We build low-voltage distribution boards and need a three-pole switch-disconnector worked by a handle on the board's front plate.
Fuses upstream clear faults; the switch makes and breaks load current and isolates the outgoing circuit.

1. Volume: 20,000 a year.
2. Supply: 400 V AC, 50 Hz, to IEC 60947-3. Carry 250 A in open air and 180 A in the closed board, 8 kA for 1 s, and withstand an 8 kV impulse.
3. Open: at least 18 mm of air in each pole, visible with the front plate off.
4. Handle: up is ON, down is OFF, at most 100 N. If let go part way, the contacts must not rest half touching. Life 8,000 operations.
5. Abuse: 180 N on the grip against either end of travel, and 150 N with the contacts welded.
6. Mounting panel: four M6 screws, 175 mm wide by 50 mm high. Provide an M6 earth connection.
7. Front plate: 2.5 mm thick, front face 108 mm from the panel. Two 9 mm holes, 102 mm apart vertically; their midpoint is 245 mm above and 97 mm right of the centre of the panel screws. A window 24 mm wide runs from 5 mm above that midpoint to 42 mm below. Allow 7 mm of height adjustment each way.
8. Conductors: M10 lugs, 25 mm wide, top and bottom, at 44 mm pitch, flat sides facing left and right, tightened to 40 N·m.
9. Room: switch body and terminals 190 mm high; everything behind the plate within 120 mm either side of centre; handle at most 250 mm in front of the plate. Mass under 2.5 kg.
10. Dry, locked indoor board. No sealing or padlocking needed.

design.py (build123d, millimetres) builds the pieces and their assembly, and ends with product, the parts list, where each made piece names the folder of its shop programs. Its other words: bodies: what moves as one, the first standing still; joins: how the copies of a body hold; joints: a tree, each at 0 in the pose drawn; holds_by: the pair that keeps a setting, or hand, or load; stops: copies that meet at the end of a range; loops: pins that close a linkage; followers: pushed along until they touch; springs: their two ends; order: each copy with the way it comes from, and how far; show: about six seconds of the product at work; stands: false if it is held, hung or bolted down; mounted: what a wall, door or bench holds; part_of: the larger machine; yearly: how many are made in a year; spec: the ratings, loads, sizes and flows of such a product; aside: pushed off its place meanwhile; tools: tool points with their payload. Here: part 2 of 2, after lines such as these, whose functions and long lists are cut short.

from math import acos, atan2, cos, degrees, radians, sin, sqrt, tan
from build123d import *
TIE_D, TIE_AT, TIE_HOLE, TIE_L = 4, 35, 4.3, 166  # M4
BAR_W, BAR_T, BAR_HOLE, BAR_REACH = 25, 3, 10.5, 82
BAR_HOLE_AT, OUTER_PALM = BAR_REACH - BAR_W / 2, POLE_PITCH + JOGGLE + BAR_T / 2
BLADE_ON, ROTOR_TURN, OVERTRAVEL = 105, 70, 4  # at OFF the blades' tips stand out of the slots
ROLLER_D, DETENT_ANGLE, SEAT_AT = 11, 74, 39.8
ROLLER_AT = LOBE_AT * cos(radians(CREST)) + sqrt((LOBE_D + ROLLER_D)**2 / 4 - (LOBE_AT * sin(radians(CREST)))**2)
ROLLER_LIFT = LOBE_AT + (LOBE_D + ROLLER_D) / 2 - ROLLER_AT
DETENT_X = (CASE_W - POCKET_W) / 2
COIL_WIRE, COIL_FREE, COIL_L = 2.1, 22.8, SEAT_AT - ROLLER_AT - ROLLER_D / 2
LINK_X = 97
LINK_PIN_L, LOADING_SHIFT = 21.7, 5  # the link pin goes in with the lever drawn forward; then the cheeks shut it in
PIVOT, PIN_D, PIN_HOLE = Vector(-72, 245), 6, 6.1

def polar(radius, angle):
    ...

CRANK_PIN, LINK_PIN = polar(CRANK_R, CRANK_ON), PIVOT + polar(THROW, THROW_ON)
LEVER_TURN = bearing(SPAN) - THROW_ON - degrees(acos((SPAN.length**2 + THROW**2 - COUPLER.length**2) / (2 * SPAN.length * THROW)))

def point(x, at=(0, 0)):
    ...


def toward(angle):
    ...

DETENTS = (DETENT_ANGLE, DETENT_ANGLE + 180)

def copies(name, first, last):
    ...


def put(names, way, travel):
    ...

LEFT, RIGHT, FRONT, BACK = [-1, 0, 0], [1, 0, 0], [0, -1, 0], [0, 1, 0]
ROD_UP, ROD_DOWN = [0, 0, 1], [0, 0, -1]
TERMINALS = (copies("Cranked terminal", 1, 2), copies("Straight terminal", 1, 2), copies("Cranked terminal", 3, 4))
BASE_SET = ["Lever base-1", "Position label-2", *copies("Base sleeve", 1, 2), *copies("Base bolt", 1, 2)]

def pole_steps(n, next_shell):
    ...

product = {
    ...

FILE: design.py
    "bodies": {
        "frame": ["End shell-1"],
        "lever": ["Lever-1", "Lever core-1", "Link pin-1"],
        "rod": ["Link-1", "Link nut-1", "Rod-1", "Fork-1", "Fork nut-1", *copies("Collar", 1, 2), "Rod nut-1", "Left-hand rod nut-1"],
        "rotor": [*copies("Drum", 1, 3), *copies("Contact blade", 1, 6), *copies("Contact spring", 1, 6), *copies("Blade peg", 1, 3),
                  "Drive shaft-1", "Detent cam-1", "Crank hub-1", "Crank arm-1", "Crank screw-1", "Crank pin-1", "Crank clip-1",
                  "Spacer-1"],  # the spacer is free to turn on its pin
        "roller 1": ["Roller-1"],
        "roller 2": ["Roller-2"],
    },
    "joins": [
        *[[f"Splitter-{n + 1}", f"Chute cheek-{n // 5 * 2 + side}", "stake"] for n in range(30) for side in (1, 2)],
        ["Lever-1", "Lever core-1", "overmould"], ["Crank pin-1", "Crank arm-1", "press"],
        *[[name, "Lever base-1", "press"] for name in copies("Base sleeve", 1, 2)],
        ["Position label-1", "Drive shell-1", "glue"], ["Position label-2", "Lever base-1", "glue"], ["Rating label-1", "Bracket-1", "glue"],
    ],
    "joints": [
        {"name": "lever", "type": "hinge", "on": "frame", "moves": "lever", "at": point(LINK_X, PIVOT), "axis": RIGHT,
         "range": [0, LEVER_TURN], "holds_by": ["Roller-1", "Detent cam-1"]},  # both rollers hold it, through the rod
        {"name": "link", "type": "hinge", "on": "lever", "moves": "rod", "at": point(LINK_X, LINK_PIN), "axis": RIGHT},
        {"name": "rotor", "type": "hinge", "on": "frame", "moves": "rotor", "at": point(0), "axis": RIGHT},
        *[{"name": f"detent {n}", "type": "slide", "on": "frame", "moves": f"roller {n}", "at": point(DETENT_X, polar(ROLLER_AT, angle)),
           "axis": toward(angle), "range": [0, ROLLER_LIFT]} for n, angle in enumerate(DETENTS, 1)],  # they also roll
    ],
    "loops": [{"between": ["rod", "rotor"], "at": point(LINK_X, CRANK_PIN), "axis": RIGHT}],
    "stops": [{"joint": "lever", "at": angle, "between": ["Lever-1", "Lever base-1"]} for angle in (0, LEVER_TURN)],
    "followers": [{"joint": f"detent {n}", "between": [f"Roller-{n}", "Detent cam-1"], "toward": -1} for n in (1, 2)],
    "springs": [{"copy": f"Detent spring-{n}", "from": ["frame", point(DETENT_X, polar(SEAT_AT, angle))],
                 "to": [f"roller {n}", point(DETENT_X, polar(SEAT_AT - COIL_L, angle))]} for n, angle in enumerate(DETENTS, 1)],
    "order": [
        {"put": ["End shell-1"]}, put(copies("Tie tube", 1, 2), RIGHT, 30),
        *pole_steps(1, "Middle shell-1"), *pole_steps(2, "Middle shell-2"), *pole_steps(3, "Drive shell-1"),
        put("Drive shaft-1", RIGHT, 30), put("Detent cam-1", RIGHT, 30), put(copies("Roller", 1, 2), RIGHT, 20), put(copies("Detent spring", 1, 2), RIGHT, 20),
        put("Bracket-1", LEFT, 20), put("Bracket-2", RIGHT, 20), put(copies("Tie rod", 1, 2), RIGHT, TIE_L + 10),
        *[put(copies(name, n, n + 1), way, 15) for n, way in ((3, RIGHT), (1, LEFT)) for name in ("Washer", "Spring washer", "Tie nut")],
        put("Earth stud-1", LEFT, 25), *[put(f"Earth {name}-{n}", RIGHT, 25) for n in (1, 2) for name in ("washer", "nut")],
        put("Crank hub-1", RIGHT, 20),
        {"group": "crank", "steps": [{"put": ["Crank arm-1"]}, put("Crank pin-1", LEFT, 30)]},
        put("@crank", RIGHT, 20), put("Crank screw-1", RIGHT, 20),
        put("Position label-1", FRONT, 10), put("Rating label-1", LEFT, 30),
        {"group": "drive", "steps": [
            {"put": ["Fork-1"]}, put("Fork nut-1", RIGHT, 20),
            {"group": "rod", "steps": [{"put": ["Rod-1"]}, put("Collar-2", ROD_DOWN, 45), put("Rod nut-1", ROD_DOWN, 45),
                                       put("Collar-1", ROD_DOWN, 45), put("Left-hand rod nut-1", ROD_UP, 35)]},
            {"group": "link", "steps": [{"put": ["Link-1"]}, put("Link nut-1", RIGHT, 25)]},
            put("@rod", ROD_UP, 20), put("@link", ROD_UP, 25),  # both are screwed on, as are all nuts and collars
            {"group": "handle", "steps": [
                {"put": ["Lever base-1"]}, put(copies("Base sleeve", 1, 2), BACK, 15), put(copies("Base bolt", 1, 2), FRONT, 70),
                put("Position label-2", LEFT, 10),
                {"group": "lever", "steps": [{"put": ["Lever core-1"]}, put("Lever-1", RIGHT, 20)]},  # moulded round it
                put("@lever", FRONT, 70)]},
            put("@handle", FRONT, 70), put("Link pin-1", RIGHT, 30) | {"aside": {name: [0, LOADING_SHIFT, 0] for name in BASE_SET}},
            put("Pivot pin-1", LEFT, 40), put("Pivot clip-1", FRONT, 15)]},
        {"group": "linkage", "steps": [{"put": ["@drive"]}, put("Spacer-1", FRONT, 25)]},
        put("@linkage", RIGHT, 30), put("Crank clip-1", FRONT, 15),
    ],
    "show": [{"move": {"lever": LEVER_TURN}, "seconds": 2}, {"move": {"lever": 0}, "seconds": 1.5},
             {"move": {"lever": LEVER_TURN}, "seconds": 1.5}, {"move": {"lever": 0}, "seconds": 1}],
    "stands": False,
    "part_of": "distribution board",
    "mounted": ["Bracket-1", "Bracket-2", "Base bolt-1", "Base bolt-2"],
    "spec": {
        "volts": 400, "amps": 250, "hz": 50, "ka": 8, "bil_kv": 8, "watts_lost": 27, "cooling": "AN", "ip": 0, "grams": 1960,
        "mates": [[name, "lug M10", point(x, (0, way * BAR_HOLE_AT)), LEFT if x < 0 else RIGHT]
                  for x, pair in zip((-OUTER_PALM, BAR_T / 2, OUTER_PALM), TERMINALS) for name, way in zip(pair, (1, -1))],
        "swap": {"pull": FRONT, "grip": "Bracket-1", "live": False, "tools": True,
                 "release": "dead and at ON: the crank clip and the front plate, which takes lever and rod off to the right; then six terminal bolts, the earth nut and four M6 screws"},
        "work": [{"drive": "lever", "by": "hand", "out": "rotor", "travel": ROTOR_TURN, "newtons": 3000}],  # N mm, only while the blades wipe
        "loads": [{"joint": "lever", "newtons": 180}, {"joint": "rotor", "newton_metres": 27.5}],  # against the stops, and against welded contacts
    },
}
